Subject: Robot for mapping maize plants in field trials

Hello,

We run the field trials of a plant-breeding institute. Students count and measure single maize plants by hand, which is slow and uneven. We want a field robot that drives astride one row and maps the plants with a 3D lidar. We need ten a year, for our own and partner stations.

Rows are 750 mm apart. Plants up to 250 mm tall must pass underneath, through a clear width of 250 mm, while it drives forwards along the row. It may be 1,100 mm long, 750 wide and 1,300 high. Two people lift it onto a trailer, so 40 kg at most. It must also carry 22 kg of extra instruments on its frame. It should reach 1 m/s, climb 10 degrees, and stand there with the power off. Our chargers are 24 V; the rated draw is 320 W.

We supply the instruments. The lidar (68 x 138 x 98 mm, 1 kg, four M4 threads at 28 x 24 mm on top) sees 50 degrees in height and 3 m ahead. We set its tilt by hand, from level to 50 degrees down. The 180 mm satellite antenna has a 5/8-11 socket and must stand above everything else. There are also a survey receiver, an inertial unit, a small camera, and a 17-inch laptop that stays open.

Expect mud, dust and the odd shower; power distribution and stop circuit must keep working. People walk beside it, so the drive must not catch fingers. We want a stop button next to the keyboard. One stuck contact must not defeat it, and releasing it must not restart anything.

Each robot should cost no more than 6,000 euros without our instruments and laptop, and there is no money for tooling. Your workshop partner has the usual lathes, mills, saws, welding, press brake, printers and electronics bench, and buys in castings, mouldings, laser work, coatings, rubber and catalogue parts.

Regards,
Head of field trials

## Design

**What the brief comes down to**

- A tall portal: nothing below 250 mm inside a 250 mm band, and all drive parts beside or above it.
- Mass: the pieces add up to about 36 kg. With 22 kg of payload that is 58 kg.
- Slope: 58 x 9.81 x sin 10° = 99 N at the tyres, plus about 56 N of rolling drag on soft soil (a tenth of the weight).
- Knocks: 280 N, about half the all-up weight, on one drive wheel, upwards or sideways.
- Ten a year without tooling: stock lengths, laser-cut sheet, short machining jobs and printed covers.

**Keeping the wheels off the row**

1. *Two driven front wheels and two rear castors.* A single rear castor would roll on the plants. Four fixed wheels must scrub to turn: at a friction of 0.6 and this wheelbase, a pivot asks about 0.6 x 569 N x 0.277 m = 95 N m, or 169 N on each side over the 560 mm track. The chosen drives give 85 N a side. Steered wheels add two axes that the price won't bear.

2. *Track 560 mm, tyres 260 x 85.* Overall width is 645 mm. The castor swivels stand 376 mm apart. Their axle ends reach 45 mm inwards, which leaves 286 mm between them when they trail.

**Getting torque past the plants**

3. *Motors up in the frame, with chains down the legs.* With its brake and encoder a gear motor is 179 mm long. On the wheel's axis, even flush with the inner bearing plate, it would end 6 mm from the robot's middle at a height of 130 mm, right in the row. So each motor lies above the passage and drives its wheel 1:1 by an 06B-1 chain between two uprights.

4. *Staggered motors.* Both reach past the middle, so they can't lie at one height. The right one is at z 392 and the left at z 335, six chain pitches apart, with about 17 mm between them.

5. *Drive sizing.* The motor gives 0.17 N m at 6,930 rpm. Through 74:1 at 72% that is 9 N m at 94 rpm, or 1.27 m/s. Two wheels push 139 N rated and 169 N at the 7 A limit, against 155 N for the slope on soft soil.
   - Chain: 11 N m on a 19.9 mm pitch radius pulls 553 N.
   - Coupling: rated 12.5 N m. It keeps chain pull off the gearhead.
   - Sprocket key: 11 N m / 7.5 mm / (12 x 2 mm) = 61 MPa.
   - Wheel shaft: the upward knock acts 54.5 mm outside the outer bearing and gives 15.3 N m. The sideways one acts at the soil, 130 mm below the axis, and gives 36.4 N m. Together they put 156 MPa on the 15 mm shaft.
   - Bearings: two 6202 to a shaft, 31 mm apart. The outer one sees 280 x (85.5 + 130) / 31 = 1,946 N from both knocks, against a static rating of about 3.7 kN.

6. *Spring-applied brakes on the motors.* 2 x 0.1 N m x 74 / 0.13 m = 114 N, without counting friction. That holds the 99 N.

**A frame that ten robots can afford**

7. *Aluminium profile 20 x 20, slot 5.* A welded frame would need a jig, and machining after welding for the bearing seats. Profile is sawn square, and its slots take every later instrument. Its section modulus is about 740 mm³. A 280 N side shove at the soil gives 81 N m at the lower rail; on two legs that is about 55 MPa.

8. *Bearing plates on both faces of each leg pair.* The pairs of uprights stand 80 mm apart. Milled 6061 plates, 15 mm thick, carry the bearings, and dowels line up each pair. One jack screw per side lifts the upper plates with the motor to tighten the chain. Between the plates the chain's runs would lie open for 145 mm on the left and 202 mm on the right, so 2 mm sheet covers close both faces there. A push of 50 N on the free rear edge of a right one bends it by about 1.4 mm, and the chain runs 1.9 mm behind the outer one; at 1.5 mm thickness it would bend by 3.4 mm. They end 0.5 mm under the upper plates, which can rise by 3 mm.

**Seeing plants, and being seen by satellites**

9. *The lidar hangs ahead of the wheels, on a hand-set tilt.* At 22° down its window is about 434 mm up. Soil 3 m away then lies 8° below level, inside the 22 ± 25° view. A motorised tilt would cost an axis for something set once a day. Two M5 bolts clamp the bracket's ears; one runs in an arc whose ends stop the tilt at 7° up and 61° down. Lidar and bracket ask about 1.2 kg x 9.81 x 0.105 m = 1.2 N m.

10. *A 25 x 2 mm mast.* It puts the antenna's underside at 1,066 mm, above the radio's whip at 1,012. The camera arm is clamped to the mast, so its height stays free.

**Power, rain and the stop**

11. *Two 12 V, 7.2 Ah lead batteries in series,* at the rear of the deck, where they hold the castors down. Rated draw is 2 x 5.77 A x 24 V = 277 W for the motors, 12 W for the brakes and about 15 W for the instruments: 304 W.

12. *One supply board in a drained, gasketed case.* Leads leave through foam seals, and those of receiver and lidar hang 33 mm below the seal, so water drips off. Most other leads run in tied looms on the deck. The panel's terminals sit in their own box with cable glands. The main fuse is power distribution too, so it has a sealed holder.

13. *Stop circuit.* The coils of two relays lie between the button's two contacts, so either contact drops both. One relay cuts the drive supply. The other removes the controllers' enable and the brake supply. With sound contacts, only the start button brings them back.

**How the pieces are made**

- Profile: sawn, with cross holes drilled and core holes tapped M5. Most screws that pass through a profile have their heads sunk, on its core.
- Bearing plates: seat, dowel holes and leg face milled in one set-up, so they agree.
- Shafts, pillars, spacers, hubs: turned from bar; keyways milled or broached.
- Decks, corner plates, sheet covers, brackets: laser-cut 5052, folded where needed.
- Chain covers, guards, cases, laptop holders: nylon powder printing. Ten to forty of each a year don't pay for a mould.
- Wear strips: polyethylene slide strip, sawn and snapped into the legs' slots.
- Bought: gear motors with brakes and encoders, controllers, couplings, chains, sprockets, bearings, wheels, castors, batteries, switches, fasteners.

**Assembly and service**

1. Slide the slot nuts in, build the front and side frames, then join and square them.
2. Fit the loaded lower deck and the castors.
3. Press the bearings onto the shafts at the bench. Fit outer plates, shafts, chains, printed covers and inner plates, then the sheet covers, the inner ones from below.
4. Add motors, hubs, wheels, batteries and switch panel.
5. Add the laptop's deck, receiver, mast and lidar; lay the leads; test stop and brakes with the wheels lifted.

Chains are tightened from above, with the upper plates' screws loosened. The supply case opens by its lid, and the laptop peels off its tape. The batteries lie under the laptop's deck and are slow to change, which I accept because a socket on the panel charges them in place.

**Check against the brief**

- Plants 250 tall, 250 wide: met driving forwards on firm ground, with 275 under the castors' corner plates, 280 under the rails and 286 between the castors. Sinking tyres take from the height, so their tracks must be measured on soft soil. When the robot backs or pivots, a castor can swing to within 33 mm of the row's middle, so it turns only on the headland.
- Size: met, about 945 x 645 x 1,130 mm.
- Mass under 40 kg: the pieces add up to about 36 kg; to be weighed with the changes called for below, which add to it.
- Payload 22 kg: to be tested. On mid-span of the two upper rails it gives about 10 MPa.
- 1 m/s: met, 1.27 m/s at rated motor speed.
- Climbing 10°: to be tested. On soft soil, fully loaded, it needs more than the rated torque, so only for short stretches. I estimate that the drive wheels then carry about half the weight, so they need a friction of just over 0.5. For longer climbs the gearheads must go from 74:1 to about 83:1 (74 x 155 / 139); that leaves 1.13 m/s, but a power-off stop then brakes with up to 177 N. It leaves nothing in hand for heavier soil or the weight still to be added, so the drag must be measured by towing before that ratio is ordered.
- Holding 10° without power: met by the brakes, 114 N against 99 N. The drive wheels then need a friction of about 0.35, so wet mud is to be tested.
- 24 V, 320 W: the batteries meet the voltage; the draw isn't shown. The 304 W at rated load leave 16 W for converter losses, relay coils and the controllers' own draw, to be measured. Short peaks at the current limit reach about 363 W.
- Lidar tilt and view: met, 7° up to 61° down.
- Antenna above everything: met.
- Shower: missed in part. Supply board, main fuse and switch terminals are enclosed, to be tested. Laptop, USB hub, battery tabs and controllers are not sealed. The controllers take the stop circuit's enable and the hub feeds instruments, so they need a gasketed case, in which their heat has to be worked out. The battery tabs need sealing boots, the laptop a rain hood, and the gear motors with their brakes a sealed grade. The model below has none of these, nor the anti-tip wheels called for under the weak spots, and can't be released without them. Mud and dust in the chains are to be tested.
- Fingers: met at the chains. Guards close the sprocket nips, and sheet covers close both faces of each leg pair between the bearing plates. The slits beside the rear legs are under 2 mm. The slit under the upper plates is 0.5 mm, and 0.5 + 3 = 3.5 mm when they are lifted all the way to tighten the chain, which is too narrow for a fingertip. Missed elsewhere: the couplings turn in the open, and the tyres pass the sheet covers at 15.5 mm, where a finger fits. Both need guards, which aren't in the model yet.
- Stop: the button stands beside the laptop. Either of its contacts drops the drive, to be tested. Nothing reports a stuck contact, so both need a test each season. If the start button sticks closed, releasing the stop button switches the drive on again. If the relays' holding contact does, that can happen as long as the drive rail still stands above 18 V. That stays open until the circuit has a monitored start.
- 6,000 euros: not costed; a priced parts list with workshop hours is needed before release. Stock profile, plain castors, hand-set tilts and printed covers serve it.

Other weak spots: there is no suspension, so on rough ground one of the four wheels can lose its grip; unless the frame's twist, still to be worked out, keeps all four down, the castors need a rocking beam. A power-off stop at speed can brake with 158 N, about 0.45 g unladen, and I estimate that the castors lift at 0.53 g. That needs an early test. The margin is thin, and at 83:1 thinner still (0.50 g), so anti-tip wheels must go ahead of the front uprights, beside the row; their reach and ground clearance have to be worked out, and they may catch on clods. The batteries hold 173 Wh when discharged slowly; at full draw I expect only about 20 minutes, so the buyer must be asked how long a run has to last.

design.py (build123d, millimetres) builds the pieces and their assembly, and ends with product, the parts list, where each made piece names the folder of its shop programs. Part 1 of 4:

FILE: design.py
"""Field robot that drives astride a maize row and maps its plants with a 3D lidar.

x is forward, y to the robot's left, z up; the origin is on the soil under the middle of the drive axle.
Most names that end in _Y are distances from the middle plane, and hold on both sides.
"""
import math
from collections import defaultdict, namedtuple
from contextlib import contextmanager

from build123d import *


# ---------------------------------------------------------------- sizes

# Profile 20 x 20, slot 5, and its M5 joints
BAR = 20
BAR_CORNER = 2
SLOT, SLOT_LIP, SLOT_WIDE, SLOT_WALL, SLOT_FLOOR, SLOT_DEEP = 5.2, 1.8, 11.8, 1, 4.6, 6.35
CORE = 4.2  # the core hole is the M5 tap's drill size
END_THREAD = 14
SINK, SINK_DEEP = 9, 6.5  # screw heads lie sunk on the profile's core
M3_HOLE, M4_HOLE, M5_HOLE, M8_HOLE, M12_HOLE = 3.4, 4.5, 5.5, 9, 13.5
BRACKET, BRACKET_WALL, BRACKET_HOLE = 28, 3, 18
LEAD_IN, WASHER_T = 0.5, 1
# Screws go in with medium thread locker, but dry in the acrylic lid. M5 takes 4 N m, but 1.2 N m in the arm's clamp and the printed holders.
COARSE, TAP_ROOM = {3: 0.5, 4: 0.7, 5: 0.8, 6: 1, 8: 1.25, 12: 1.75}, 4  # thread pitches; a blind hole goes on so far past its thread

# Frame
INNER_Y = 200
SIDE_Y, OUTER_Y = INNER_Y + BAR / 2, INNER_Y + BAR
REAR_X, MID_X, LEG_X = -520, -305, 40
UPRIGHT_X = LEG_X + BAR
LOWER_Z, POST = 290, 125
UPPER_Z = LOWER_Z + POST + BAR
LOWER_TOP, UPPER_TOP = LOWER_Z + BAR / 2, UPPER_Z + BAR / 2
FOOT_Z, UPRIGHT_TOP = 100, 550
UPRIGHT_SCREWS_Z = (180, 380)
FRONT_POST_Y = 175
BRIDGE_Z = 510
FRONT_X, FRONT_RAIL = 130, 520
MAST_RAIL, MAST_RAIL_SCREW_Y = 270, 110

# Chain drive: ISO 606 chain 06B-1 on sprockets of 13 teeth; the motors are staggered, so that they pass each other
TYRE_D, TYRE_W, RIM_D, RIM_W, RIM_FLANGE_D, RIM_SHEET = 260, 85, 100, 55, 122, 2
AXLE_Z = TYRE_D / 2
PITCH, ROLLER, TEETH, TOOTH_W = 9.525, 6.35, 13, 5.3
SPROCKET_D, SPROCKET_HUB_D = 43.6, 28
RIGHT, LEFT = -1, 1
HAND = {RIGHT: "right", LEFT: "left"}
LINKS = {RIGHT: 68, LEFT: 56}
MOTOR_Z = {side: AXLE_Z + (links - TEETH) / 2 * PITCH for side, links in LINKS.items()}
SPROCKET_L, SHIM, END_PLAY = 13, 1, 0.2  # a shaft and its bearings have this play between the floors of their seats
CHAIN_Y = INNER_Y + SHIM + SPROCKET_L - TOOTH_W / 2
WEAR_W, WEAR_T, WEAR_L = 16, 1, {RIGHT: 290, LEFT: 228}  # a slack run bows by 5 before it meets the wear strip on its leg
WEAR_NECK, WEAR_WALL, WEAR_BARB, WEAR_FOOT = SLOT - 0.2, 0.8, 0.5, 4.2

# Bearing plates, each with the seat of a 6202-2RS bearing
PLATE_L, PLATE_H, PLATE_T, PLATE_CORNER = 100, 60, 15, 2
PLATE_HOLES = (2 * LEG_X, 40)
PLATE_SINK, PLATE_SINK_DEEP = 10, 4.5
SHAFT, BEARING_D, BEARING_W, INNER_RING_D = 15, 35, 11, 21.4
SEAT_D, JOURNAL, SEAT_DEEP = BEARING_D + 0.02, SHAFT + 0.01, BEARING_W + END_PLAY / 2  # H7 and k6: only the ring that turns is tight
DOWEL, DOWEL_L, DOWEL_AT, DOWEL_DEEP = 5, 35, (25, 24.5), 8  # two dowels keep the seats of a shaft in line
DOWEL_FIT, DOWEL_DRILL, DOWEL_DRILL_DEEP = 0.02, 4.8, 10  # one hole of each plate is reamed so much under size, and one over
JACK_D, JACK_L, JACK_SPIGOT_D, JACK_SPIGOT = 9, BAR - 0.4, DOWEL - 0.04, 7
JACK_SCREW = {RIGHT: 25, LEFT: 80}  # with the upper plates' screws loose it lifts both plates and the motor, by 3 at most
LEDGE_D, LEDGE_T = 25, 1.5  # the lower plates stand on a washer under each leg
RELIEF_D, RELIEF_DEEP, PLATE_BORE = 30, 1, 23
POCKET, POCKET_X, POCKET_DEEP, POCKET_CORNER = (26, 26), 34, 12, 5
GUARD_W, GUARD_R, GUARD_END, GUARD_PLAY = 26, 23, 32, 0.2
GUARD_PEG_AT, GUARD_PEG, GUARD_PEG_L, GUARD_HOLE, GUARD_HOLE_DEEP = (8, 26), 3.8, 4, 4.2, 5
COVER_R, COVER_START, COVER_PROUD = 26.5, 14, 2  # the covers over the sprockets' far halves, measured from the shaft
COVER_SLOT, COVER_SLOTS, COVER_SLOT_PITCH = (14, 4), 5, 7
WEAR_Z = AXLE_Z - COVER_START

# Sheet covers over the chain's runs, on both faces of the legs between the bearing plates
RUN_GAP = 0.5  # to the plates; it grows to 3.5 when the upper ones are lifted
RUN_Z, RUN_W = AXLE_Z + PLATE_H / 2 + RUN_GAP, 2 * LEG_X + BAR - 2
RUN_H = {side: z - PLATE_H / 2 - RUN_GAP - RUN_Z for side, z in MOTOR_Z.items()}
RUN_HOLES = {side: [(-LEG_X, 15), (-LEG_X, 105), (LEG_X, 15), (LEG_X, up)] for side, up in ((RIGHT, 186), (LEFT, 105))}

# Shafts, as places along y; keyways to DIN 6885
COLLAR_D, COLLAR_Y = 20, (INNER_Y + SHIM + SPROCKET_L, OUTER_Y)
SEATS_Y = (INNER_Y - BEARING_W, OUTER_Y + BEARING_W)
KEY, KEY_SUNK, KEYWAY_TOP, LONG_KEY = 5, 3, 9.8, 25
SHORT_KEY, COUPLING_KEY = 12, 18  # square ends: at 11 N m they press with 61 MPa in the sprockets and 41 in the coupling
TOP_SHAFT_Y, WHEEL_SHAFT_Y = (165.5, 233), (188, 291)
SPROCKET_KEY_Y, COUPLING_KEY_Y, HUB_KEY_Y = 207.5, 175, 270
SHAFT_THREAD, SHAFT_THREAD_DEEP = 6, 16
SLIP = 0.03  # hubs and spacer slide on, and the bearing as far as its seat: the shaft's long end is so much under size

# Wheel hub
WHEEL_Y, HUB_Y = 280, 250
HUB_L, HUB_D, HUB_FLANGE_D, HUB_FLANGE_T, HUB_PILOT_D = 42, 36, 82, 12, 35.9
HUB_WINDOW, HUB_WINDOW_PCD = 18, 57
HUB_FACE = WHEEL_Y - RIM_SHEET - HUB_Y
RIM_BORE, RIM_PCD, RIM_BOLTS, RIM_BOLT = 36, 64, 4, 8
RIM_CLAMP, RIM_CLAMP_FLATS, RIM_CLAMP_L = 6, 10, 12  # the rim's own bolts, whose nuts lie in the hub's windows
SPACER_D, SPACER_PLAY, SPACER_L = 21, 0.1, HUB_Y - OUTER_Y - BEARING_W
END_WASHER_D, END_WASHER_T, END_WASHER_HOLE = 28, 4, 6.6

# Gear motor: 42 mm gearhead face with a 28 pilot, four M4 on a 35 circle and a keyed 12 shaft
GEARHEAD_Y, GEARHEAD_D, GEARHEAD_L, GEARHEAD_PILOT, GEARHEAD_PCD = 125, 42, 64, 28, 35
ADAPTER_L, MOTOR_D, MOTOR_L, ENCODER_D, ENCODER_L = 6, 40, 71, 34, 18
BAND_D, BAND_BACK = 41, 20
BRAKE_D, BRAKE_L = 36, 20  # springs apply it, with 0.1 N m on the motor's shaft
MOTOR_SHAFT, MOTOR_SHAFT_L = 12, 27.5
MOTOR_RPM, MOTOR_NM, MOTOR_AMPS, LIMIT_AMPS, GEARING, EFFICIENCY = 6930, 0.17, 5.77, 7, 74, 0.72
MOTOR_PLATE_T, MOTOR_PLATE_SINK_DEEP, MOTOR_PLATE_WINDOW = 5, 3, (20, 22)
PILLAR_D, PILLAR_SPIGOT_D, PILLAR_SPIGOT = 12, PLATE_SINK - 0.05, 4  # slides into the bearing plate
PILLAR_PEG_D, PILLAR_PEG = PLATE_SINK + 0.03, 2.8  # pressed into the motor plate
PILLAR_L = INNER_Y - PLATE_T - GEARHEAD_Y - MOTOR_PLATE_T
COUPLING_D, COUPLING_HUB, COUPLING_GAP = 30, 18.5, 13

# Castors
CASTOR_D, CASTOR_W, CASTOR_H, CASTOR_TRAIL, CASTOR_STEM = 200, 50, 235, 55, 12
CASTOR_RIM_D, FORK_GAP, FORK_SHEET, FORK_TOP = 116, 62, 3, -15
CASTOR_IN = 22  # the swivel from the middle lines of both rails
THICK_PLATE, CORNER_PLATE, CORNER_SCREWS = 5, 100, (55, 80)
CASTOR_SPACER_D, CASTOR_SPACER_L = 50, LOWER_Z - BAR / 2 - THICK_PLATE - CASTOR_H
CASTOR_WINDOW, CASTOR_WINDOW_PCD, CASTOR_WINDOWS = 12, 32, 6

# Lower deck and what stands on it
SHEET, THIN, SHEET_BEND, EDGE_R = 2, 1.5, 2, 5
DECK_Y, DECK_SCREWS_Y, DECK_TOP = 198, (160, 110, 90), LOWER_TOP + THIN
BATTERY, BATTERIES_Y, BATTERY_TAB_Y = (151, 65, 94), (25, 105), 22
STRAP_W, STRAP_FOOT, STRAP_SCREW, STRAP_EAR, STRAP_PLAY = 24, 24, 15, (30, 22), 0.7
PAD, PAD_SQUEEZED = (120, 20, 6), 4  # foam under the strap
STRAP_H = BATTERY[2] + PAD_SQUEEZED
STRAP_SCREW_X = BATTERY[0] / 2 + STRAP_PLAY + STRAP_SCREW
BATTERY_X = REAR_X + STRAP_SCREW_X  # as far back as they go, so that the castors stay down when the robot brakes
CONTROLLER, CONTROLLER_X, CONTROLLER_Y = (52, 40, 85), -292, 165
CONTROLLER_SCREWS = ((12, -12), (12, 12))
USB_HUB, USB_HUB_AT, USB_HUB_SCREWS, USB_PITCH, USB_PORTS = (36, 170, 24), (-478, -105), ((0, -25), (0, 25)), 24, 6
FUSE_BOX, FUSE_BOX_AT, FUSE_BOX_SCREWS = (56, 24, 26), (-400, 160), ((-18, 0), (18, 0))
DECK_WINDOW = (140, 80)  # one under the board's case, and one opposite
TIES_X, USB_LEAD = (-172, -102), 4
CLINCH_M3, CLINCH_M5 = 4.2, 6.4  # holes for self-clinching nuts

# Looms of up to four leads, tied down through pairs of slots in the deck: the x of each tie, the y and the turn
LOOM_X, LEAD, TIE_BAND, TIE_W, TIE_SLOT = (-100, -250, -380), 4, 1.2, 4.8, (8, 2.4)
LOOM_W = 2 * LEAD + 0.4
LOOMS = {"data": (LOOM_X, -48, 0), "rear data": (LOOM_X[2:], -110, 0), "right motor": (LOOM_X[:2], -32, 0), "left motor": (LOOM_X[:2], 34, 0),
         "right": (LOOM_X[1:2], -16, 0), "battery": (LOOM_X[1:2], 0, 0), "left": (LOOM_X[1:2], 16, 0), "across": ((-323,), 75, -90), "panel": ((-360, -470), 186, 0)}

# Supply board in its rain-tight case; the sockets stand in a row, and are plugged from above
BOARD, BOARD_AT, BOARD_HOLE_AT, BOARD_HOLE = (150, 110, 1.6), (-158, -125), (69, 49), 3.2
PLUGS_X = {"battery": -56, "right": -37, "left": -17, "panel": 2, "right enable": 15, "left enable": 24, "hub": 36, "receiver": 49, "lidar": 62}
PLUGS_Y, PLUG_PITCH = 36, {"battery": 7.2, "right": 5, "left": 5}  # XT60 and XT30; the others are Mini-Fit
CASE, CASE_H, CASE_WALL, CASE_CORNER = (154, 114), 75, 2, 3  # length and width inside
CASE_FLANGE, CASE_FLANGE_T, HATCH_T, HATCH_SCREW_OUT = 14, 3, 3, 9
BOSS_D, BOARD_BOSS, HATCH_BOSS, INSERT_D, INSERT_L = 8, 7, 8, 4, 4
GASKET_W, GASKET_T, GASKET_SQUEEZED = 4, 3, 2
NOTCH, SEAL_X, SEAL_Z, SEAL_HOLES, SEAL_PITCH, SEAL_HOLE = (64, 9), 37, CASE_H - 5, 6, 10, LEAD - 0.4
SEAL, SEAL_MEET = (NOTCH[0] + 2, 6, 5), 0.7  # two halves to a notch, each reaching so far past the leads' level; with the lid's gasket they are squeezed from 15 to 11
DRAIN, DRAINS_AT, DRIP_Z = 3, (120, 64), 338  # the drains lie over the deck's window; leads from above hang down to DRIP_Z before they rise to the seal

# Switch panel at the left rear corner, beside the keyboard
PANEL_X, PANEL_L, PANEL_T, PANEL_BEND, PANEL_TOP, PANEL_W = -435, 190, 3, 4, 475, 60
PANEL_SCREWS_X, PANEL_ROW_Y = (-85, -40, 85), 255
PANEL_HOLES = {"stop": (-55, 22.3), "start": (-8, 16.2), "switch": (26, 12.2), "charge": (62, 21.2)}  # place along it, diameter
SWITCH_BOX, SWITCH_BOX_H, SWITCH_BOX_SCREWS = (160, 38), 70, (178, 20)  # length and width inside; it shuts in the terminals under the panel
SWITCH_BOX_Z = PANEL_TOP - PANEL_T - GASKET_SQUEEZED - SWITCH_BOX_H
GLANDS_X, GLAND_HOLE = {"panel": -62, "switched": -4, "live": 26, "charge": 56}, 12.3  # cable glands M12 x 1.5 in its floor

# Laptop, its rails and holders, and the upper deck
TAPE, TAPE_Y = (18, 60, 2.5), 150  # four pads of hook-and-loop tape hold the laptop down
LAPTOP, LAPTOP_X, LAPTOP_Z = (280, 380, 27), -380, UPPER_TOP + BAR + TAPE[2]
LID_L, LID_T, LID_OPEN, LID_HINGE = 280, 10, 100, (132, 33)
LAPTOP_RAILS_X = (-485, -245)
HOLDER_L, HOLDER_FOOT, HOLDER_H, HOLDER_SCREW, HOLDER_SEAT = 64, 22, 42, 21, 15
JAW_Y, HOLDER_PLAY = LAPTOP[1] / 2 + 1, 0.3
STOP_RAIL_X, STOP_RAIL_Z = LAPTOP_RAILS_X[1] + HOLDER_SCREW, 477
TRAY_X, TRAY_T, TRAY_NECK, TRAY_SCREW_Y = (-500, -230), 1, (-445, 150), 135
TRAY_WINDOW, TRAY_WINDOW_AT = (55, 45), (-365, 145)
TRAY_VENT = (200, 225)
SERIAL_ADAPTER, ADAPTER_OUT, ADAPTER_Y = (32, 36, 16), 7, 124  # on the right; it covers the stop rail's underside, with its middle so far ahead of the rail's
ADAPTER_TIES, ADAPTER_LEAD_TIE = (-10, 10), -42  # along the rail, from the adapter's middle

# Mast: tube 25 x 2, with a 5/8-11 UNC stud for the antenna
MAST_X, MAST_D, MAST_WALL, MAST_L = -22, 25, 2, 510
FOOT_PLATE, FOOT_PLATE_T, FOOT_PLATE_SCREWS_Y = (44, 160), 8, (30, 70)
FOOT_PLATE_Z = BRIDGE_Z + 1.5 * BAR
PLUG_D, PLUG_L, PIN, PIN_IN = 20.8, 35, 4, 27
FOOT_COLLAR, FOOT_THREAD, FOOT_THREAD_DEEP, HEAD_COLLAR = 3, 8, 16, 5
STUD_D, STUD_PITCH, STUD_L, STUD_RELIEF_D, STUD_RELIEF = 15.875, 25.4 / 11, 18, 12.5, 4
MAST_Z = FOOT_PLATE_Z + FOOT_PLATE_T + FOOT_COLLAR
MAST_TIES_Z, MAST_TIE_TURN, CAMERA_LEAD = (700, 600), -15, 3.5
COAX_TIES_Z, COAX_TIE_TURN, COAX = (1000, 895), -100, 5
ANTENNA_Z, ANTENNA_D, ANTENNA_H = MAST_Z + MAST_L + HEAD_COLLAR, 180, 64

# Sensor arm and camera, which has a 1/4-20 UNC socket
ARM, ARM_Z, ARM_CLAMP, ARM_SCREW = 270, 947, 70, 20
SADDLE_DEEP = 5  # the arm and its clamp each have a seat for the mast
ARM_Y = MAST_D / 2 - SADDLE_DEEP
CAMERA_X, CAMERA_TILT, CAMERA, CAMERA_SCREW = 124, 54, 34, (56, -22)
CRADLE_EYE, CRADLE_HEEL, CRADLE_TOP, CRADLE_SHELF, CRADLE_W, CRADLE_HOLE = 9, 25, 17, (28, 72), 40, 6.6
CRADLE_T, CRADLE_BEND, THUMB_SCREW = 3, 4, 8
LOCK_R, CAMERA_SWING = 16, 25  # the lock screw runs in an arc behind the pivot

# Receiver, inertial unit and its antenna
RECEIVER, RECEIVER_Z, RECEIVER_SCREWS_Z = (52, 160, 240), 528, (580, 640)
RECEIVER_POST, RECEIVER_POST_Y = 380, 62  # it stands on the lower frame, and so also keeps the mast's bridge from twisting
TERMINAL, TERMINAL_Z, RADIO, RADIO_Z, WHIP = (28, 124, 217), 576, (72, 35, 150), 497, 365
IMU, IMU_AT, IMU_PLATE, IMU_STRIP, IMU_PLATE_T = (58, 58, 22), (-50, 21), 60, (18, 100), 3
IMU_SCREWS, IMU_PLATE_SCREW_Y = ((24, -23), (-24, 23)), 40
PUCK_POST, PUCK_POST_Y, PUCK_OUT, PUCK_PLATE_T, PUCK_D, PUCK_H = 245, -55, 40, 3, 48, 14

# Lidar and its bracket, measured from the tilt axis
LIDAR, LIDAR_AT, LIDAR_FOOT, LIDAR_SCREWS = (68, 138, 98), (67, -18), 20, (28, 24)
TILT_Z, LIDAR_TILT, TILT_RANGE = 465, 22, (-7, 61)
TILT_LOCK_R = 20  # the lock bolt stands over the pivot, and runs in an arc in each ear
TICK_STEP, TICK_R, TICK_L, TICK_W, TICK_DEEP = 2, 27, (2.5, 4), 0.2, 0.3  # the ears' scale, with a long tick at each 10 degrees
POINTER_W, POINTER_T = 11, 1
TEE_W, TEE_T, TEE_SCREW_Y, TEE_SCREWS_DOWN = 18, 3, 22, (20, 60)
YOKE_T, YOKE_BEND, YOKE_W, YOKE_GAP, YOKE_BACK, YOKE_REACH = 4, 5, 52, 63, 19, 135
YOKE_EYE, YOKE_EAR = 11, (2, 32)
YOKE_TOP = LIDAR_AT[1] + LIDAR[2] + LIDAR_FOOT
TILT_SPACER_D, TILT_SPACER_L = 16, (YOKE_GAP - BAR) / 2

UP, DOWN, AHEAD, BACK = Vector(0, 0, 1), Vector(0, 0, -1), Vector(1, 0, 0), Vector(-1, 0, 0)
ACROSS = Vector(0, 1, 0)
ON, UNDER = (Align.CENTER, Align.CENTER, Align.MIN), (Align.CENTER, Align.CENTER, Align.MAX)


def spot(at, z=UP, x=None):
    """A place with its z axis, and its x axis if that matters."""
    return Location(Plane(origin=at, z_dir=z, x_dir=x))


def tap_drill(d):
    return round(d - COARSE[d] + 0.01, 1)


# ---------------------------------------------------------------- profile pieces

# sunk: (place along the bar, turn of the face that takes the head); tapped: 0 the start, 1 the end; drilled: plain cross holes;
# saddles: seats for the mast, across the face at 180
Bar = namedtuple("Bar", "length sunk tapped drilled saddles", defaults=((), (), (), ()))
RAIL_START, LOWER_UNDER = REAR_X - BAR / 2, LOWER_Z - BAR / 2
LEG = UPPER_Z - BAR / 2 - FOOT_Z
FRONT_POSTS = [(INNER_Y + side * FRONT_POST_Y, 0) for side in HAND]
RAIL_ENDS = [(OUTER_Y + side * SIDE_Y, 0) for side in HAND]


def upright(side):
    to_leg = [(z - FOOT_Z, 0) for z in UPRIGHT_SCREWS_Z]
    return Bar(UPRIGHT_TOP - FOOT_Z, [*to_leg, (BRIDGE_Z - FOOT_Z, 180), (LOWER_Z - FOOT_Z, 90 * side), (UPPER_Z - FOOT_Z, 90 * side)])


BARS = {
    "Upper rail": Bar(LEG_X + BAR / 2 - RAIL_START, [(x - RAIL_START, 0) for x in (REAR_X, MID_X, -LEG_X, LEG_X, DOWEL_AT[0])]),
    "Lower rail": Bar(-LEG_X - BAR / 2 - RAIL_START, [(x - RAIL_START, 0) for x in (REAR_X, MID_X)], [1]),
    "Post": Bar(POST, tapped=[0, 1]),
    "Rear leg": Bar(LEG, [(LOWER_Z - FOOT_Z, 0)], [0, 1]),
    "Front leg": Bar(LEG, tapped=[0, 1]),
    "Right upright": upright(RIGHT),
    "Left upright": upright(LEFT),
    "Cross rail": Bar(2 * INNER_Y),
    "Lower front rail": Bar(2 * INNER_Y, FRONT_POSTS, [0, 1]),
    "Upper front rail": Bar(2 * INNER_Y, [*FRONT_POSTS, (INNER_Y + PUCK_POST_Y, 180)], [0, 1]),
    "Riser": Bar(BRIDGE_Z - BAR / 2 - UPPER_TOP, tapped=[1]),
    "Top rail": Bar(2 * OUTER_Y, RAIL_ENDS),
    "Mast rail": Bar(MAST_RAIL, [(MAST_RAIL / 2 + side * MAST_RAIL_SCREW_Y, 0) for side in HAND]),
    "Stub": Bar(FRONT_X - UPRIGHT_X - BAR, tapped=[0, 1]),
    "Sensor rail": Bar(FRONT_RAIL, [*[(FRONT_RAIL / 2 + y, 0) for y in (-SIDE_Y, SIDE_Y, PUCK_POST_Y)], (FRONT_RAIL / 2, 270)]),
    "Hanger": Bar(POST, tapped=[0], drilled=[BRIDGE_Z - BAR / 2 - TILT_Z - up for up in (0, TILT_LOCK_R)]),
    "Stop rail": Bar(2 * JAW_Y, tapped=[0, 1]),
    "Receiver post": Bar(RECEIVER_POST, [*[(z - LOWER_UNDER, 180) for z in (LOWER_Z, BRIDGE_Z, BRIDGE_Z + BAR)], *[(z - LOWER_UNDER, 0) for z in RECEIVER_SCREWS_Z]]),
    "Puck post": Bar(PUCK_POST, [(BRIDGE_Z - UPPER_TOP, 180)], [0, 1]),
    "Sensor arm": Bar(ARM, saddles=[ARM_CLAMP / 2]),
    "Arm clamp": Bar(ARM_CLAMP, drilled=[ARM_CLAMP / 2 + way * ARM_SCREW for way in (-1, 1)], saddles=[ARM_CLAMP / 2]),
}


def bar_section():
    face = BAR / 2
    half = [(face - SLOT_DEEP, SLOT_FLOOR / 2), (face - SLOT_LIP - SLOT_WALL, SLOT_WIDE / 2), (face - SLOT_LIP, SLOT_WIDE / 2), (face - SLOT_LIP, SLOT / 2), (face, SLOT / 2)]
    with BuildSketch() as section:
        RectangleRounded(BAR, BAR, BAR_CORNER)
        with PolarLocations(0, 4):
            Polygon(*[(x, -y) for x, y in half], *half[::-1], align=None, mode=Mode.SUBTRACT)
        Circle(CORE / 2, mode=Mode.SUBTRACT)
    return section.sketch


def bar_face(along, turn):
    """The middle of a bar's face, with z pointing out of it."""
    return Rot(0, 0, turn) * Location((BAR / 2, 0, along), (0, 90, 0))


def cut_bar(name):
    """A length of profile along z, with its sunk holes, cross holes and end threads."""
    bar, section = BARS[name], bar_section()
    with BuildPart() as piece:
        extrude(section, amount=bar.length)
        for along, turn in bar.sunk:
            with Locations(bar_face(along, turn)):
                CounterBoreHole(M5_HOLE / 2, SINK / 2, SINK_DEEP, BAR)
        for along in bar.drilled:
            with Locations(bar_face(along, 0)):
                Hole(M5_HOLE / 2, BAR)
        for along in bar.saddles:
            with Locations(spot((-BAR / 2 - ARM_Y, 0, along), ACROSS)):
                Cylinder(MAST_D / 2, BAR, mode=Mode.SUBTRACT)
        for end in bar.tapped:
            with Locations((0, 0, end * bar.length)):
                Cylinder(5 / 2, 2 * END_THREAD, mode=Mode.SUBTRACT)
    return piece.part


def make_upper_rail():
    return cut_bar("Upper rail")


def make_lower_rail():
    return cut_bar("Lower rail")


def make_post():
    return cut_bar("Post")


def make_rear_leg():
    return cut_bar("Rear leg")


def make_front_leg():
    return cut_bar("Front leg")


def make_right_upright():
    return cut_bar("Right upright")


def make_left_upright():
    return cut_bar("Left upright")


def make_cross_rail():
    return cut_bar("Cross rail")


def make_lower_front_rail():
    return cut_bar("Lower front rail")


def make_upper_front_rail():
    return cut_bar("Upper front rail")


def make_riser():
    return cut_bar("Riser")


def make_top_rail():
    return cut_bar("Top rail")


def make_mast_rail():
    return cut_bar("Mast rail")


def make_stub():
    return cut_bar("Stub")


def make_sensor_rail():
    return cut_bar("Sensor rail")


def make_hanger():
    return cut_bar("Hanger")


def make_stop_rail():
    return cut_bar("Stop rail")


def make_receiver_post():
    return cut_bar("Receiver post")


def make_puck_post():
    return cut_bar("Puck post")


def make_sensor_arm():
    return cut_bar("Sensor arm")


def make_arm_clamp():
    return cut_bar("Arm clamp")


# ---------------------------------------------------------------- drive pieces

DOWEL_HOLES = [(DOWEL - way * DOWEL_FIT, (way * DOWEL_AT[0], DOWEL_AT[1])) for way in (1, -1)]
GUARD_HOLES = [(way * GUARD_PEG_AT[0], -GUARD_PEG_AT[1]) for way in (-1, 1)]


def make_bearing_plate():
    """Lies on the legs with z = 0, and slides over its bearing with that side; the chain's runs leave toward -y."""
    with BuildPart() as plate:
        with BuildSketch():
            RectangleRounded(PLATE_L, PLATE_H, PLATE_CORNER)
        extrude(amount=PLATE_T)
        Cylinder(SEAT_D / 2, SEAT_DEEP, align=ON, mode=Mode.SUBTRACT)
        for d, at in DOWEL_HOLES:
            with Locations(at):
                Hole(DOWEL_DRILL / 2, DOWEL_DRILL_DEEP)
                Hole(d / 2, DOWEL_DEEP)
        chamfer([wire.edge() for wire in plate.faces().sort_by(Axis.Z)[0].inner_wires()], LEAD_IN)
        Cylinder(RELIEF_D / 2, BEARING_W + RELIEF_DEEP, align=ON, mode=Mode.SUBTRACT)  # only the outer ring bears
        with BuildSketch():
            with GridLocations(2 * POCKET_X, 0, 2, 1):
                RectangleRounded(*POCKET, POCKET_CORNER)
        extrude(amount=POCKET_DEEP, mode=Mode.SUBTRACT)
        with Locations(*GUARD_HOLES):
            Hole(GUARD_HOLE / 2, GUARD_HOLE_DEEP)
        with Locations((0, 0, PLATE_T)):
            Hole(PLATE_BORE / 2)
            with GridLocations(*PLATE_HOLES, 2, 2):
                CounterBoreHole(M5_HOLE / 2, PLATE_SINK / 2, PLATE_SINK_DEEP)
    return plate.part


def make_jack_pin():
    """The front dowel of the upper plates; the jack screw that tightens the chain runs in its cross thread."""
    with BuildPart() as pin:
        Cylinder(JACK_SPIGOT_D / 2, JACK_L + 2 * JACK_SPIGOT)
        chamfer(pin.edges().filter_by(GeomType.CIRCLE), LEAD_IN)
        Cylinder(JACK_D / 2, JACK_L)
        with Locations(spot((JACK_D / 2, 0, 0), AHEAD)):
            Hole(5 / 2)
    return pin.part


def make_nip_guard():
    """Hangs on its pegs between two bearing plates, and keeps fingers from where the chain runs onto the sprocket at the origin."""
    with BuildPart() as guard:
        with BuildSketch() as outline:
            Rectangle(GUARD_W, GUARD_END, align=(Align.CENTER, Align.MIN))
            Circle(GUARD_R, mode=Mode.SUBTRACT)
            fillet(outline.vertices(), 1)
        extrude(amount=BAR / 2 - GUARD_PLAY, both=True)
        with Locations(*[(x, -y) for x, y in GUARD_HOLES]):
            Cylinder(GUARD_PEG / 2, BAR + 2 * GUARD_PEG_L)
        tips = guard.edges().group_by(Axis.Z)
        chamfer(tips[0] + tips[-1], LEAD_IN)
    return guard.part


def cover_outline(top):
    """Fills the mouth between the legs, beyond the sprocket at the origin; the plates' dowels run through its eyes."""
    with BuildSketch() as outline:
        with Locations((0, COVER_START)):
            Rectangle(2 * (LEG_X - GUARD_PLAY) - BAR, top - COVER_START, align=(Align.CENTER, Align.MIN))
        Circle(COVER_R, mode=Mode.SUBTRACT)
        fillet(outline.vertices(), LEAD_IN)
        with Locations(*[at for _, at in DOWEL_HOLES]):
            Circle(DOWEL / 2 + GUARD_PLAY, mode=Mode.SUBTRACT)
    return outline.sketch


def make_lower_chain_cover():
    """Shuts the mouth under a wheel's sprocket; soil and water fall out through its slots."""
    outline = cover_outline(PLATE_H / 2)
    with BuildPart() as cover:
        extrude(outline, amount=BAR / 2 - GUARD_PLAY, both=True)
        chamfer([wire.edge() for face in cover.faces().filter_by(Axis.Z) for wire in face.inner_wires()], LEAD_IN)
        with BuildSketch(Plane.XZ):
            with GridLocations(COVER_SLOT_PITCH, 0, COVER_SLOTS, 1):
                SlotOverall(*COVER_SLOT, rotation=90)
        extrude(amount=-PLATE_H / 2, mode=Mode.SUBTRACT)
    return cover.part


def make_upper_chain_cover():
    """Shuts the mouth over the left motor's sprocket, with a fork round the jack pin; on the right the upper rail shuts it."""
    top, fork = PLATE_H / 2 + COVER_PROUD, JACK_D + 2 * GUARD_PLAY
    outline = cover_outline(top)
    with BuildPart() as cover:
        with BuildSketch():
            add(outline)
            with Locations((-DOWEL_AT[0] - fork / 2, DOWEL_AT[1])):
                SlotCenterToCenter(fork, fork, mode=Mode.SUBTRACT)
        extrude(amount=BAR / 2 - GUARD_PLAY, both=True)
        chamfer([wire.edge() for face in cover.faces().filter_by(Axis.Z) for wire in face.inner_wires()], LEAD_IN)
        with Locations(spot((-DOWEL_AT[0], top, 0), ACROSS)):
            Hole(M5_HOLE / 2, top - DOWEL_AT[1])  # for the jack screw
    return cover.part


def wear_section():
    """Slide strip for slot 5: it lies on the leg with x = 0, and its two barbed feet snap behind the slot's lips."""
    neck, catch = WEAR_NECK / 2, -SLOT_LIP - 0.05
    with BuildSketch() as section:
        Polygon((0, neck), (catch, neck), (catch, neck + WEAR_BARB), (-WEAR_FOOT, neck), (-WEAR_FOOT, neck - WEAR_WALL), (0, neck - WEAR_WALL), align=None)
        mirror(about=Plane.XZ)
        Rectangle(WEAR_T, WEAR_W, align=(Align.MIN, Align.CENTER))
    return section.sketch


def wear_strip(length):
    """Stands on the lower chain cover; its hole clears the lower rail's screw."""
    section = wear_section()
    with BuildPart() as piece:
        extrude(section, amount=length)
        with Locations(spot((WEAR_T, 0, LOWER_Z - WEAR_Z), AHEAD)):
            Hole(SINK / 2)
    return piece.part


def make_right_wear_strip():
    return wear_strip(WEAR_L[RIGHT])


def make_left_wear_strip():
    return wear_strip(WEAR_L[LEFT])


def run_cover(side):
    """Its x is the robot's, and its y points up from the lower bearing plate; the notch is open at the top, so that the inner cover goes in from below, past the cross rail and the lower deck."""
    with BuildPart() as cover:
        with BuildSketch() as outline:
            Rectangle(RUN_W, RUN_H[side], align=(Align.CENTER, Align.MIN))
            with Locations((1 + BAR / 2 - LEG_X, LOWER_UNDER - 1 - RUN_Z)):
                Rectangle(2 * BAR, RUN_H[side], align=(Align.MAX, Align.MIN), mode=Mode.SUBTRACT)
            fillet(outline.vertices(), 1)
            with Locations(*RUN_HOLES[side]):
                Circle(M5_HOLE / 2, mode=Mode.SUBTRACT)
        extrude(amount=SHEET / 2, both=True)
    return cover.part


def make_right_run_cover():
    return run_cover(RIGHT)


def make_left_run_cover():
    return run_cover(LEFT)


def motor_plate_outline():
    with BuildSketch() as outline:
        RectangleRounded(PLATE_L, PLATE_H, PLATE_CORNER)
        with GridLocations(2 * POCKET_X, 0, 2, 1):
            RectangleRounded(*MOTOR_PLATE_WINDOW, POCKET_CORNER, mode=Mode.SUBTRACT)
    return outline.sketch


def make_motor_plate():
    outline = motor_plate_outline()
    with BuildPart() as plate:
        extrude(outline, amount=MOTOR_PLATE_T)
        with Locations((0, 0, MOTOR_PLATE_T)):
            Hole(GEARHEAD_PILOT / 2)
            with PolarLocations(GEARHEAD_PCD / 2, 4, 45):
                Hole(M4_HOLE / 2)
            with GridLocations(*PLATE_HOLES, 2, 2):
                CounterBoreHole(M5_HOLE / 2, PLATE_SINK / 2, MOTOR_PLATE_SINK_DEEP)
    return plate.part


def make_pillar():
    """Its two spigots centre the motor on the top shaft within 0.1."""
    with BuildPart() as pillar:
        Cylinder(PILLAR_D / 2, PILLAR_L, align=ON)
        Cylinder(PILLAR_SPIGOT_D / 2, PILLAR_L + PILLAR_SPIGOT, align=ON)
        Cylinder(PILLAR_PEG_D / 2, PILLAR_PEG, align=UNDER)
        ends = pillar.edges().group_by(Axis.Z)
        chamfer(ends[0] + ends[-1], LEAD_IN)
        Hole(M5_HOLE / 2)
    return pillar.part


def keyed_shaft(ends, journal, keys):
    """A shaft along z, which counts from the robot's middle plane; keys: (middle, length) of each keyway, all facing +x."""
    with BuildPart() as shaft:
        with Locations((0, 0, journal[0])):
            Cylinder(JOURNAL / 2, journal[1] - journal[0], align=ON)
        with Locations((0, 0, ends[0])):
            Cylinder((SHAFT - SLIP) / 2, ends[1] - ends[0], align=ON)
        rims = shaft.edges().filter_by(GeomType.CIRCLE).group_by(Axis.Z)
        chamfer(rims[0] + rims[-1], LEAD_IN)
        with Locations((0, 0, COLLAR_Y[0])):
            Cylinder(COLLAR_D / 2, COLLAR_Y[1] - COLLAR_Y[0], align=ON)
        with BuildSketch(Plane.YZ.offset(SHAFT / 2 - KEY_SUNK)):
            for middle, length in keys:
                with Locations((0, middle)):
                    SlotOverall(length, KEY, rotation=90)
        extrude(amount=COLLAR_D / 2, mode=Mode.SUBTRACT)
    return shaft.part


TOP_SHAFT_KEYS = [(COUPLING_KEY_Y, COUPLING_KEY + KEY), (SPROCKET_KEY_Y, SHORT_KEY + KEY)]
WHEEL_SHAFT_KEYS = [(SPROCKET_KEY_Y, SHORT_KEY + KEY), (HUB_KEY_Y, LONG_KEY)]


def make_top_shaft():
    return keyed_shaft(TOP_SHAFT_Y, (SEATS_Y[0], TOP_SHAFT_Y[1]), TOP_SHAFT_KEYS)


def make_wheel_shaft():
    blank = keyed_shaft(WHEEL_SHAFT_Y, (WHEEL_SHAFT_Y[0], SEATS_Y[1]), WHEEL_SHAFT_KEYS)
    with BuildPart() as shaft:
        add(blank)
        with Locations((0, 0, WHEEL_SHAFT_Y[1])):
            CounterSinkHole(SHAFT_THREAD / 2, SHAFT_THREAD / 2 + LEAD_IN, SHAFT_THREAD_DEEP, 90)
            Hole(tap_drill(SHAFT_THREAD) / 2, SHAFT_THREAD_DEEP + TAP_ROOM)
    return shaft.part


def sleeve(outside, bore, length):
    with BuildPart() as ring:
        Cylinder(outside / 2, length, align=ON)
        chamfer(ring.edges().filter_by(GeomType.CIRCLE).group_by(Axis.Z)[-1], LEAD_IN)
        Hole(bore / 2)
    return ring.part


def make_wheel_spacer():
    return sleeve(SPACER_D, SHAFT + SPACER_PLAY, SPACER_L)


def make_end_washer():
    return sleeve(END_WASHER_D, END_WASHER_HOLE, END_WASHER_T)


RIM_HOLES = [Vector(RIM_PCD / 2, 0).rotate(Axis.Z, 45 + k * 360 / RIM_BOLTS) for k in range(RIM_BOLTS)]
HUB_WINDOWS = [Vector(HUB_WINDOW_PCD / 2, 0).rotate(Axis.Z, k * 360 / RIM_BOLTS) for k in range(RIM_BOLTS)]


def make_wheel_hub():
    with BuildPart() as hub:
        Cylinder(HUB_D / 2, HUB_FACE, align=ON)
        Cylinder(HUB_PILOT_D / 2, HUB_L, align=ON)
        Hole(SHAFT / 2)
        rims = hub.edges().filter_by(GeomType.CIRCLE).group_by(Axis.Z)
        chamfer(rims[0] + rims[-1], LEAD_IN)
        with BuildSketch(Plane.XY.offset(HUB_FACE)):
            Circle(HUB_FLANGE_D / 2)
            Circle(SHAFT / 2, mode=Mode.SUBTRACT)
            with Locations(*RIM_HOLES):
                Circle(RIM_BOLT / 2, mode=Mode.SUBTRACT)
            with Locations(*HUB_WINDOWS):
                Circle(HUB_WINDOW / 2, mode=Mode.SUBTRACT)
        extrude(amount=-HUB_FLANGE_T)
        Box(KEYWAY_TOP, KEY, HUB_L, align=(Align.MIN, Align.CENTER, Align.MIN), mode=Mode.SUBTRACT)
    return hub.part


def make_castor_plate():
    """Joins a side rail to the rear rail; their middle lines are its x and y axes."""
    near, far = -BAR / 2, CORNER_PLATE - BAR / 2
    with BuildPart() as plate:
        with BuildSketch() as outline:
            Polygon((near, near), (far, near), (far, BAR), (BAR, far), (near, far), align=None)
            fillet(outline.vertices(), EDGE_R)
            with Locations(*[p for out in CORNER_SCREWS for p in ((out, 0), (0, out))]):
                Circle(M5_HOLE / 2, mode=Mode.SUBTRACT)
            with Locations((CASTOR_IN, CASTOR_IN)):
                Circle(M12_HOLE / 2, mode=Mode.SUBTRACT)
        extrude(amount=THICK_PLATE)
    return plate.part


CASTOR_HOLES = [Vector(CASTOR_WINDOW_PCD / 2, 0).rotate(Axis.Z, k * 360 / CASTOR_WINDOWS) for k in range(CASTOR_WINDOWS)]


def make_castor_spacer():
    blank = sleeve(CASTOR_SPACER_D, CASTOR_STEM, CASTOR_SPACER_L)
    with BuildPart() as spacer:
        add(blank)
        with Locations(*CASTOR_HOLES):
            Hole(CASTOR_WINDOW / 2)
    return spacer.part


# ---------------------------------------------------------------- decks and covers

def grid(middle, pitch):
    return [(middle[0] + i * pitch[0] / 2, middle[1] + k * pitch[1] / 2) for i in (-1, 1) for k in (-1, 1)]


def moved(middle, offsets):
    return [(middle[0] + x, middle[1] + y) for x, y in offsets]


CROSS_RAILS_X = (REAR_X, MID_X, -LEG_X)
DECK_SCREWS = [(x, side * y) for x, y in zip(CROSS_RAILS_X, DECK_SCREWS_Y) for side in HAND]
STRAP_NUTS, STRAP_HOLES = ([(BATTERY_X + way * STRAP_SCREW_X, y) for y in BATTERIES_Y] for way in (1, -1))
BOARD_HOLES = [(k * BOARD_HOLE_AT[0], side * BOARD_HOLE_AT[1]) for k in (-1, 0, 1) for side in HAND]
BOARD_NUTS = moved(BOARD_AT, BOARD_HOLES)
LOOM_TIES = {name: [Location((x, y, DECK_TOP), (0, 0, turn)) for x in places] for name, (places, y, turn) in LOOMS.items()}
DECK_TIES = [tie for ties in LOOM_TIES.values() for tie in ties]
DECK_UNITS = [*[("Motor controller", (CONTROLLER_X, side * CONTROLLER_Y), CONTROLLER_SCREWS) for side in HAND],
              ("USB hub", USB_HUB_AT, USB_HUB_SCREWS), ("Main fuse", FUSE_BOX_AT, FUSE_BOX_SCREWS)]
TRAY_SCREWS = [(x, side * TRAY_SCREW_Y) for x in LAPTOP_RAILS_X for side in HAND]


def make_lower_deck():
    front = -LEG_X + BAR / 2
    unit_screws = [p for _, at, screws in DECK_UNITS for p in moved(at, screws)]
    with BuildPart() as deck:
        with BuildSketch():
            with Locations(((RAIL_START + front) / 2, 0)):
                RectangleRounded(front - RAIL_START, 2 * DECK_Y, EDGE_R)
            with Locations((front, RECEIVER_POST_Y)):  # notch for the receiver's post
                RectangleRounded(4 * BAR + 2, BAR + 2, 1, mode=Mode.SUBTRACT)
            with Locations(*[(BOARD_AT[0], side * BOARD_AT[1]) for side in HAND]):
                RectangleRounded(*DECK_WINDOW, 2 * EDGE_R, mode=Mode.SUBTRACT)
            with Locations(*[Pos(0, 0, -DECK_TOP) * tie for tie in DECK_TIES]):
                with GridLocations(0, LOOM_W + TIE_SLOT[1], 1, 2):
                    SlotOverall(*TIE_SLOT, mode=Mode.SUBTRACT)
            for d, places in ((M5_HOLE, DECK_SCREWS + STRAP_HOLES), (CLINCH_M5, STRAP_NUTS), (CLINCH_M3, BOARD_NUTS), (M4_HOLE, unit_screws)):
                with Locations(*places):
                    Circle(d / 2, mode=Mode.SUBTRACT)
        extrude(amount=THIN)
    return deck.part


def make_upper_deck():
    """Hangs under the laptop's rails; the laptop draws its cooling air through the middle."""
    (rear, front), (neck_x, neck_y) = TRAY_X, TRAY_NECK
    with BuildPart() as deck:
        with BuildSketch() as outline:
            with Locations(((rear + front) / 2, 0)):
                Rectangle(front - rear, 2 * neck_y)
            with Locations(((neck_x + front) / 2, 0)):
                Rectangle(front - neck_x, 2 * DECK_Y)
            fillet(outline.vertices(), EDGE_R)
            with Locations(((rear + front) / 2, 0)):
                RectangleRounded(*TRAY_VENT, 2 * EDGE_R, mode=Mode.SUBTRACT)
            with Locations(*[(TRAY_WINDOW_AT[0], side * TRAY_WINDOW_AT[1]) for side in HAND]):
                RectangleRounded(*TRAY_WINDOW, EDGE_R, mode=Mode.SUBTRACT)
            with Locations(*TRAY_SCREWS):
                Circle(M5_HOLE / 2, mode=Mode.SUBTRACT)
        extrude(amount=TRAY_T)
    return deck.part


def folded(points, thickness, radius):
    """The section of a bent sheet, from the corners of its middle line."""
    with BuildSketch() as section:
        with BuildLine():
            FilletPolyline(*points, radius=radius + thickness / 2)
        trace(line_width=thickness)
    return section.sketch


def make_battery_strap():
    """Stands on the deck round the battery's middle; two ears keep the battery from sliding sideways."""
    leg, top = BATTERY[0] / 2 + STRAP_PLAY + SHEET / 2, STRAP_H + SHEET / 2
    toe, ear, tip = leg - SHEET / 2 + STRAP_FOOT, BATTERY[1] / 2 + STRAP_PLAY + SHEET / 2, STRAP_H + SHEET - STRAP_EAR[1]
    hoop = folded([(-toe, SHEET / 2), (-leg, SHEET / 2), (-leg, top), (leg, top), (leg, SHEET / 2), (toe, SHEET / 2)], SHEET, SHEET_BEND)
    ears = folded([(-ear, tip), (-ear, top), (ear, top), (ear, tip)], SHEET, SHEET_BEND)
    with BuildPart() as strap:
        extrude(Plane.XZ * hoop, amount=STRAP_W / 2, both=True)
        extrude(Plane.YZ * ears, amount=STRAP_EAR[0] / 2, both=True)
        with GridLocations(2 * STRAP_SCREW_X, 0, 2, 1):
            Hole(M5_HOLE / 2)
    return strap.part


HATCH = [size + 2 * CASE_FLANGE for size in CASE]
HATCH_SCREWS = [(i * (CASE[0] / 2 + HATCH_SCREW_OUT), k * (CASE[1] / 2 + HATCH_SCREW_OUT)) for i in (-1, 0, 1) for k in (-1, 0, 1) if i or k]
SEALS = [spot((way * SEAL_X, CASE[1] / 2, SEAL_Z), ACROSS, BACK) for way in (-1, 1)]


def make_board_case():
    """A drained tub; the board's screws go through its bosses into the deck, and the leads are laid into two sealed notches from above."""
    band = NOTCH[1] + SEAL[2]
    with BuildPart() as tub:
        with BuildSketch():
            RectangleRounded(*[size + 2 * CASE_WALL for size in CASE], CASE_CORNER + CASE_WALL)
        extrude(amount=CASE_H)
        with BuildSketch(Plane.XY.offset(CASE_H)):
            RectangleRounded(*HATCH, EDGE_R)
        extrude(amount=-CASE_FLANGE_T)
        with Locations((0, (CASE[1] + SEAL[2]) / 2, CASE_H)):
            Box(2 * (SEAL_X + SEAL[2]) + NOTCH[0], SEAL[2], band, align=UNDER)  # round the notches the wall is as thick as the seals
        with BuildSketch(Plane.XY.offset(CASE_WALL)):
            RectangleRounded(*CASE, CASE_CORNER)
        extrude(amount=CASE_H, mode=Mode.SUBTRACT)
        with Locations(*[(way * SEAL_X, CASE[1] / 2, CASE_H) for way in (-1, 1)]):
            Box(NOTCH[0], 2 * CASE_FLANGE, NOTCH[1], align=UNDER, mode=Mode.SUBTRACT)
        with GridLocations(*DRAINS_AT, 2, 2):
            Hole(DRAIN / 2, CASE_WALL)
        with Locations(*BOARD_HOLES):
            Cylinder(BOSS_D / 2, BOARD_BOSS, align=ON)
            Hole(M3_HOLE / 2, BOARD_BOSS)
        with Locations(*[(*at, CASE_H + GASKET_SQUEEZED) for at in HATCH_SCREWS]):  # the lid stops on these bosses
            Cylinder(BOSS_D / 2, HATCH_BOSS, align=UNDER)
            Hole(INSERT_D / 2, HATCH_BOSS)
    return tub.part


def make_lead_seal():
    """Half a seal, of closed-cell foam: the leads are laid into its grooves, and the lid presses the other half onto them."""
    with BuildPart() as seal:
        with BuildSketch():
            Rectangle(*SEAL[:2], align=(Align.CENTER, Align.MAX))
            with GridLocations(SEAL_PITCH, 0, SEAL_HOLES, 1):
                Circle(SEAL_HOLE / 2, mode=Mode.SUBTRACT)
        extrude(amount=SEAL[2])
    return seal.part


def rim_gasket(inside):
    with BuildPart() as gasket:
        with BuildSketch():
            RectangleRounded(*[size + 2 * GASKET_W for size in inside], CASE_CORNER + GASKET_W)
            RectangleRounded(*inside, CASE_CORNER, mode=Mode.SUBTRACT)
        extrude(amount=GASKET_T)
    return gasket.part


def make_lid_gasket():
    return rim_gasket(CASE)


def make_hatch_lid():
    """Smoked, and the fuses' lamps shine through; it uncovers every plug and fuse."""
    with BuildPart() as lid:
        with BuildSketch():
            RectangleRounded(*HATCH, EDGE_R)
            with Locations(*HATCH_SCREWS):
                Circle(M3_HOLE / 2, mode=Mode.SUBTRACT)
        extrude(amount=HATCH_T)
    return lid.part


def make_supply_board():
    with BuildPart() as board:
        with BuildSketch():
            Rectangle(*BOARD[:2])
            with Locations(*BOARD_HOLES):
                Circle(BOARD_HOLE / 2, mode=Mode.SUBTRACT)
        extrude(amount=BOARD[2])
    return board.part


def make_switch_panel():
    """Its y and z are the robot's; it stands out from the left upper rail, and stays inside the wheel's track."""
    wall, top = OUTER_Y + PANEL_T / 2, PANEL_TOP - PANEL_T / 2
    angle = folded([(wall, UPPER_Z - BAR / 2), (wall, top), (OUTER_Y + PANEL_W, top)], PANEL_T, PANEL_BEND)
    with BuildPart() as panel:
        extrude(Plane.YZ * angle, amount=PANEL_L / 2, both=True)
        fillet(panel.edges().filter_by(Axis.Z).group_by(Axis.Y)[-1], 2 * EDGE_R)
        for x, d in PANEL_HOLES.values():
            with Locations((x, PANEL_ROW_Y, PANEL_TOP)):
                Hole(d / 2, PANEL_T)
        with Locations((0, PANEL_ROW_Y, PANEL_TOP)):
            with GridLocations(*SWITCH_BOX_SCREWS, 2, 2):
                Hole(M3_HOLE / 2, PANEL_T)
        with Locations(*[spot((x, OUTER_Y + PANEL_T, UPPER_Z), ACROSS) for x in PANEL_SCREWS_X]):
            Hole(M5_HOLE / 2, PANEL_T)
    return panel.part


def make_switch_box():
    """With its glands loose it slides down the leads, and uncovers every terminal."""
    with BuildPart() as box:
        with BuildSketch():
            RectangleRounded(*[size + 2 * CASE_WALL for size in SWITCH_BOX], CASE_CORNER + CASE_WALL)
        extrude(amount=SWITCH_BOX_H)
        with BuildSketch(Plane.XY.offset(SWITCH_BOX_H)):
            RectangleRounded(PANEL_L - 2, SWITCH_BOX[1] + 2 * GASKET_W, CASE_CORNER + GASKET_W)
        extrude(amount=GASKET_SQUEEZED - HATCH_BOSS)
        with BuildSketch(Plane.XY.offset(CASE_WALL)):
            RectangleRounded(*SWITCH_BOX, CASE_CORNER)
        extrude(amount=SWITCH_BOX_H, mode=Mode.SUBTRACT)
        with Locations(*[(x, 0) for x in GLANDS_X.values()]):
            Hole(GLAND_HOLE / 2, CASE_WALL)
        with Locations(((GLANDS_X["panel"] + GLANDS_X["switched"]) / 2, 0)):
            Hole(DRAIN / 2, CASE_WALL)
        with Locations((0, 0, SWITCH_BOX_H + GASKET_SQUEEZED)):  # the panel stops on these bosses
            with GridLocations(*SWITCH_BOX_SCREWS, 2, 2):
                Cylinder(BOSS_D / 2, GASKET_SQUEEZED, align=UNDER)
                Hole(INSERT_D / 2, HATCH_BOSS)
    return box.part

def make_box_gasket():
    return rim_gasket(SWITCH_BOX)


def make_laptop_holder():
    """Stands on an upper rail, astride a laptop rail; y points away from the laptop."""
    jaw = SIDE_Y - JAW_Y
    with BuildPart() as holder:
        with BuildSketch(Plane.YZ):
            Polygon((-jaw, BAR), (-BAR / 2, BAR), (-BAR / 2, 0), (BAR / 2, 0), (BAR / 2, HOLDER_FOOT), (-BAR / 2, HOLDER_FOOT + 3), (-BAR / 2, HOLDER_H), (-jaw, HOLDER_H), align=None)
        extrude(amount=HOLDER_L / 2, both=True)
        fillet(holder.edges().filter_by(Axis.Y).group_by(Axis.Z)[-1], 4)
        Box(BAR + 2 * HOLDER_PLAY, 3 * BAR, BAR, align=ON, mode=Mode.SUBTRACT)
        with Locations(*[(way * HOLDER_SCREW, 0, HOLDER_H) for way in (-1, 1)]):
            CounterBoreHole(M5_HOLE / 2, 5.5, HOLDER_H - HOLDER_SEAT)
        with Locations(*[spot((way * HOLDER_SCREW, -BAR / 2, STOP_RAIL_Z - UPPER_TOP), ACROSS) for way in (-1, 1)]):
            Hole(M5_HOLE / 2, BAR / 2)
    return holder.part


# ---------------------------------------------------------------- mast and sensor mounts

def make_mast():
    with BuildPart() as mast:
        Cylinder(MAST_D / 2, MAST_L, align=ON)
        Hole(MAST_D / 2 - MAST_WALL)
        with Locations(*[spot((0, 0, z), ACROSS) for z in (PIN_IN, MAST_L - PIN_IN)]):
            Cylinder(PIN / 2, 2 * MAST_D, mode=Mode.SUBTRACT)
    return mast.part


def mast_plug(collar):
    """The collar stands on z = 0, and the spigot below it goes into the tube."""
    with BuildPart() as plug:
        Cylinder(PLUG_D / 2, PLUG_L, align=UNDER)
        chamfer(plug.edges().group_by(Axis.Z)[0], 2 * LEAD_IN)
        Cylinder(MAST_D / 2, collar, align=ON)
        with Locations(spot((0, 0, -PIN_IN), ACROSS)):
            Cylinder(PIN / 2, 2 * MAST_D, mode=Mode.SUBTRACT)
    return plug.part


def make_mast_foot():
    blank = mast_plug(FOOT_COLLAR)
    with BuildPart() as foot:
        add(blank)
        with Locations((0, 0, FOOT_COLLAR)):
            CounterSinkHole(FOOT_THREAD / 2, FOOT_THREAD / 2 + LEAD_IN, FOOT_THREAD_DEEP, 90)
            Hole(tap_drill(FOOT_THREAD) / 2, FOOT_THREAD_DEEP + TAP_ROOM)
    return foot.part


def make_mast_head():
    blank = mast_plug(HEAD_COLLAR)
    with BuildPart() as head:
        add(blank)
        with Locations((0, 0, HEAD_COLLAR)):
            Cylinder(STUD_RELIEF_D / 2, STUD_RELIEF, align=ON)
        with Locations((0, 0, HEAD_COLLAR + STUD_RELIEF)):
            Cylinder(STUD_D / 2, STUD_L - STUD_RELIEF, align=ON)
        chamfer(head.edges().group_by(Axis.Z)[-1], 3 * LEAD_IN)
    return head.part


FOOT_PLATE_HOLES = [*[(M5_HOLE, (0, side * y)) for y in FOOT_PLATE_SCREWS_Y for side in HAND], (M8_HOLE, (MAST_X + LEG_X, 0))]


def mast_plate_outline():
    """Its origin lies over the mast rail's slot."""
    with BuildSketch() as outline:
        with Locations((FOOT_PLATE[0] / 2 - BAR / 2 + 1, 0)):
            RectangleRounded(*FOOT_PLATE, EDGE_R)
    return outline.sketch


def make_mast_plate():
    outline = mast_plate_outline()
    with BuildPart() as plate:
        extrude(outline, amount=FOOT_PLATE_T)
        for d, at in FOOT_PLATE_HOLES:
            with Locations(at):
                Hole(d / 2)
    return plate.part


def make_imu_plate():
    with BuildPart() as plate:
        with BuildSketch():
            RectangleRounded(IMU_PLATE, IMU_PLATE, EDGE_R)
            with Locations((-LEG_X - IMU_AT[0], 0)):
                RectangleRounded(*IMU_STRIP, EDGE_R)
            with Locations(*[(-LEG_X - IMU_AT[0], side * IMU_PLATE_SCREW_Y) for side in HAND]):
                Circle(M5_HOLE / 2, mode=Mode.SUBTRACT)
            with Locations(*IMU_SCREWS):
                Circle(M3_HOLE / 2, mode=Mode.SUBTRACT)
        extrude(amount=IMU_PLATE_T)
    return plate.part


def make_puck_plate():
    """Steel: the puck's magnet holds on it, and it is the puck's ground plane."""
    with BuildPart() as plate:
        with BuildSketch() as outline:
            RectangleRounded(BAR, BAR, BAR_CORNER)
            with Locations((PUCK_OUT / 2, 0)):
                Rectangle(PUCK_OUT, BAR)
            with Locations((PUCK_OUT, 0)):
                Circle(PUCK_D / 2)
            fillet([v for v in outline.vertices() if BAR / 2 < v.X < PUCK_OUT], EDGE_R)
            Circle(M5_HOLE / 2, mode=Mode.SUBTRACT)
        extrude(amount=PUCK_PLATE_T)
    return plate.part


def yoke_ear():
    """The flat part of an ear: a quadrant round the tilt axis."""
    root, (low, rim) = YOKE_BACK - YOKE_BEND, YOKE_EAR
    tangent = Vector(-YOKE_EYE, 0).rotate(Axis.Z, math.degrees(math.acos(YOKE_EYE / rim)))
    with BuildSketch() as ear:
        with BuildLine():
            Polyline((YOKE_EYE, 0), (root, low), (root, rim), (0, rim))
            CenterArc((0, 0), rim, 90, 90)
            Line((-rim, 0), tangent)
            ThreePointArc(tangent, (0, -YOKE_EYE), (YOKE_EYE, 0))
        make_face()
        fillet(ear.vertices().sort_by(Axis.X)[0], EDGE_R)
        Circle(M5_HOLE / 2, mode=Mode.SUBTRACT)
        with BuildLine(mode=Mode.PRIVATE) as swing:
            CenterArc((0, 0), TILT_LOCK_R, 90 + TILT_RANGE[0], TILT_RANGE[1] - TILT_RANGE[0])
        SlotArc(swing.edge(), M5_HOLE, mode=Mode.SUBTRACT)
    return ear.sketch


TICKS = [(90 + tilt, TICK_L[tilt % 10 == 0]) for tilt in range(*TILT_RANGE) if tilt % TICK_STEP == 0]  # direction on the ear, length


def make_lidar_bracket():
    """Its y axis is the tilt axis: an angle over the lidar, with two ears folded back."""
    back, top, cheek = YOKE_BACK + YOKE_T / 2, YOKE_TOP + YOKE_T / 2, (YOKE_GAP + YOKE_T) / 2
    angle = folded([(back, YOKE_EAR[0]), (back, top), (YOKE_REACH, top)], YOKE_T, YOKE_BEND)
    root = YOKE_BACK - YOKE_BEND - 1
    fork, ear = folded([(root, -cheek), (back, -cheek), (back, cheek), (root, cheek)], YOKE_T, YOKE_BEND), yoke_ear()
    with BuildPart() as bracket:
        extrude(Plane.XZ * angle, amount=YOKE_W / 2, both=True)
        fillet(bracket.edges().filter_by(Axis.Z).group_by(Axis.X)[-1], 2 * EDGE_R)
        extrude(Plane.XY.offset(YOKE_EAR[0]) * fork, amount=YOKE_EAR[1] - YOKE_EAR[0], dir=UP)
        for side in HAND:
            extrude(Plane.XZ.offset(side * cheek) * ear, amount=YOKE_T / 2, both=True)
        with BuildSketch(*[Plane.XZ.offset(side * (cheek + YOKE_T / 2)) for side in HAND]):
            for turn, length in TICKS:
                with PolarLocations(TICK_R + length / 2, 1, turn):
                    Rectangle(length, TICK_W)
        extrude(amount=TICK_DEEP, both=True, mode=Mode.SUBTRACT)
        with Locations((LIDAR_AT[0] + LIDAR[0] / 2, 0, YOKE_TOP + YOKE_T)):
            with GridLocations(*LIDAR_SCREWS, 2, 2):
                Hole(M4_HOLE / 2, YOKE_T)
    return bracket.part


def make_tilt_spacer():
    return sleeve(TILT_SPACER_D, M5_HOLE, TILT_SPACER_L)
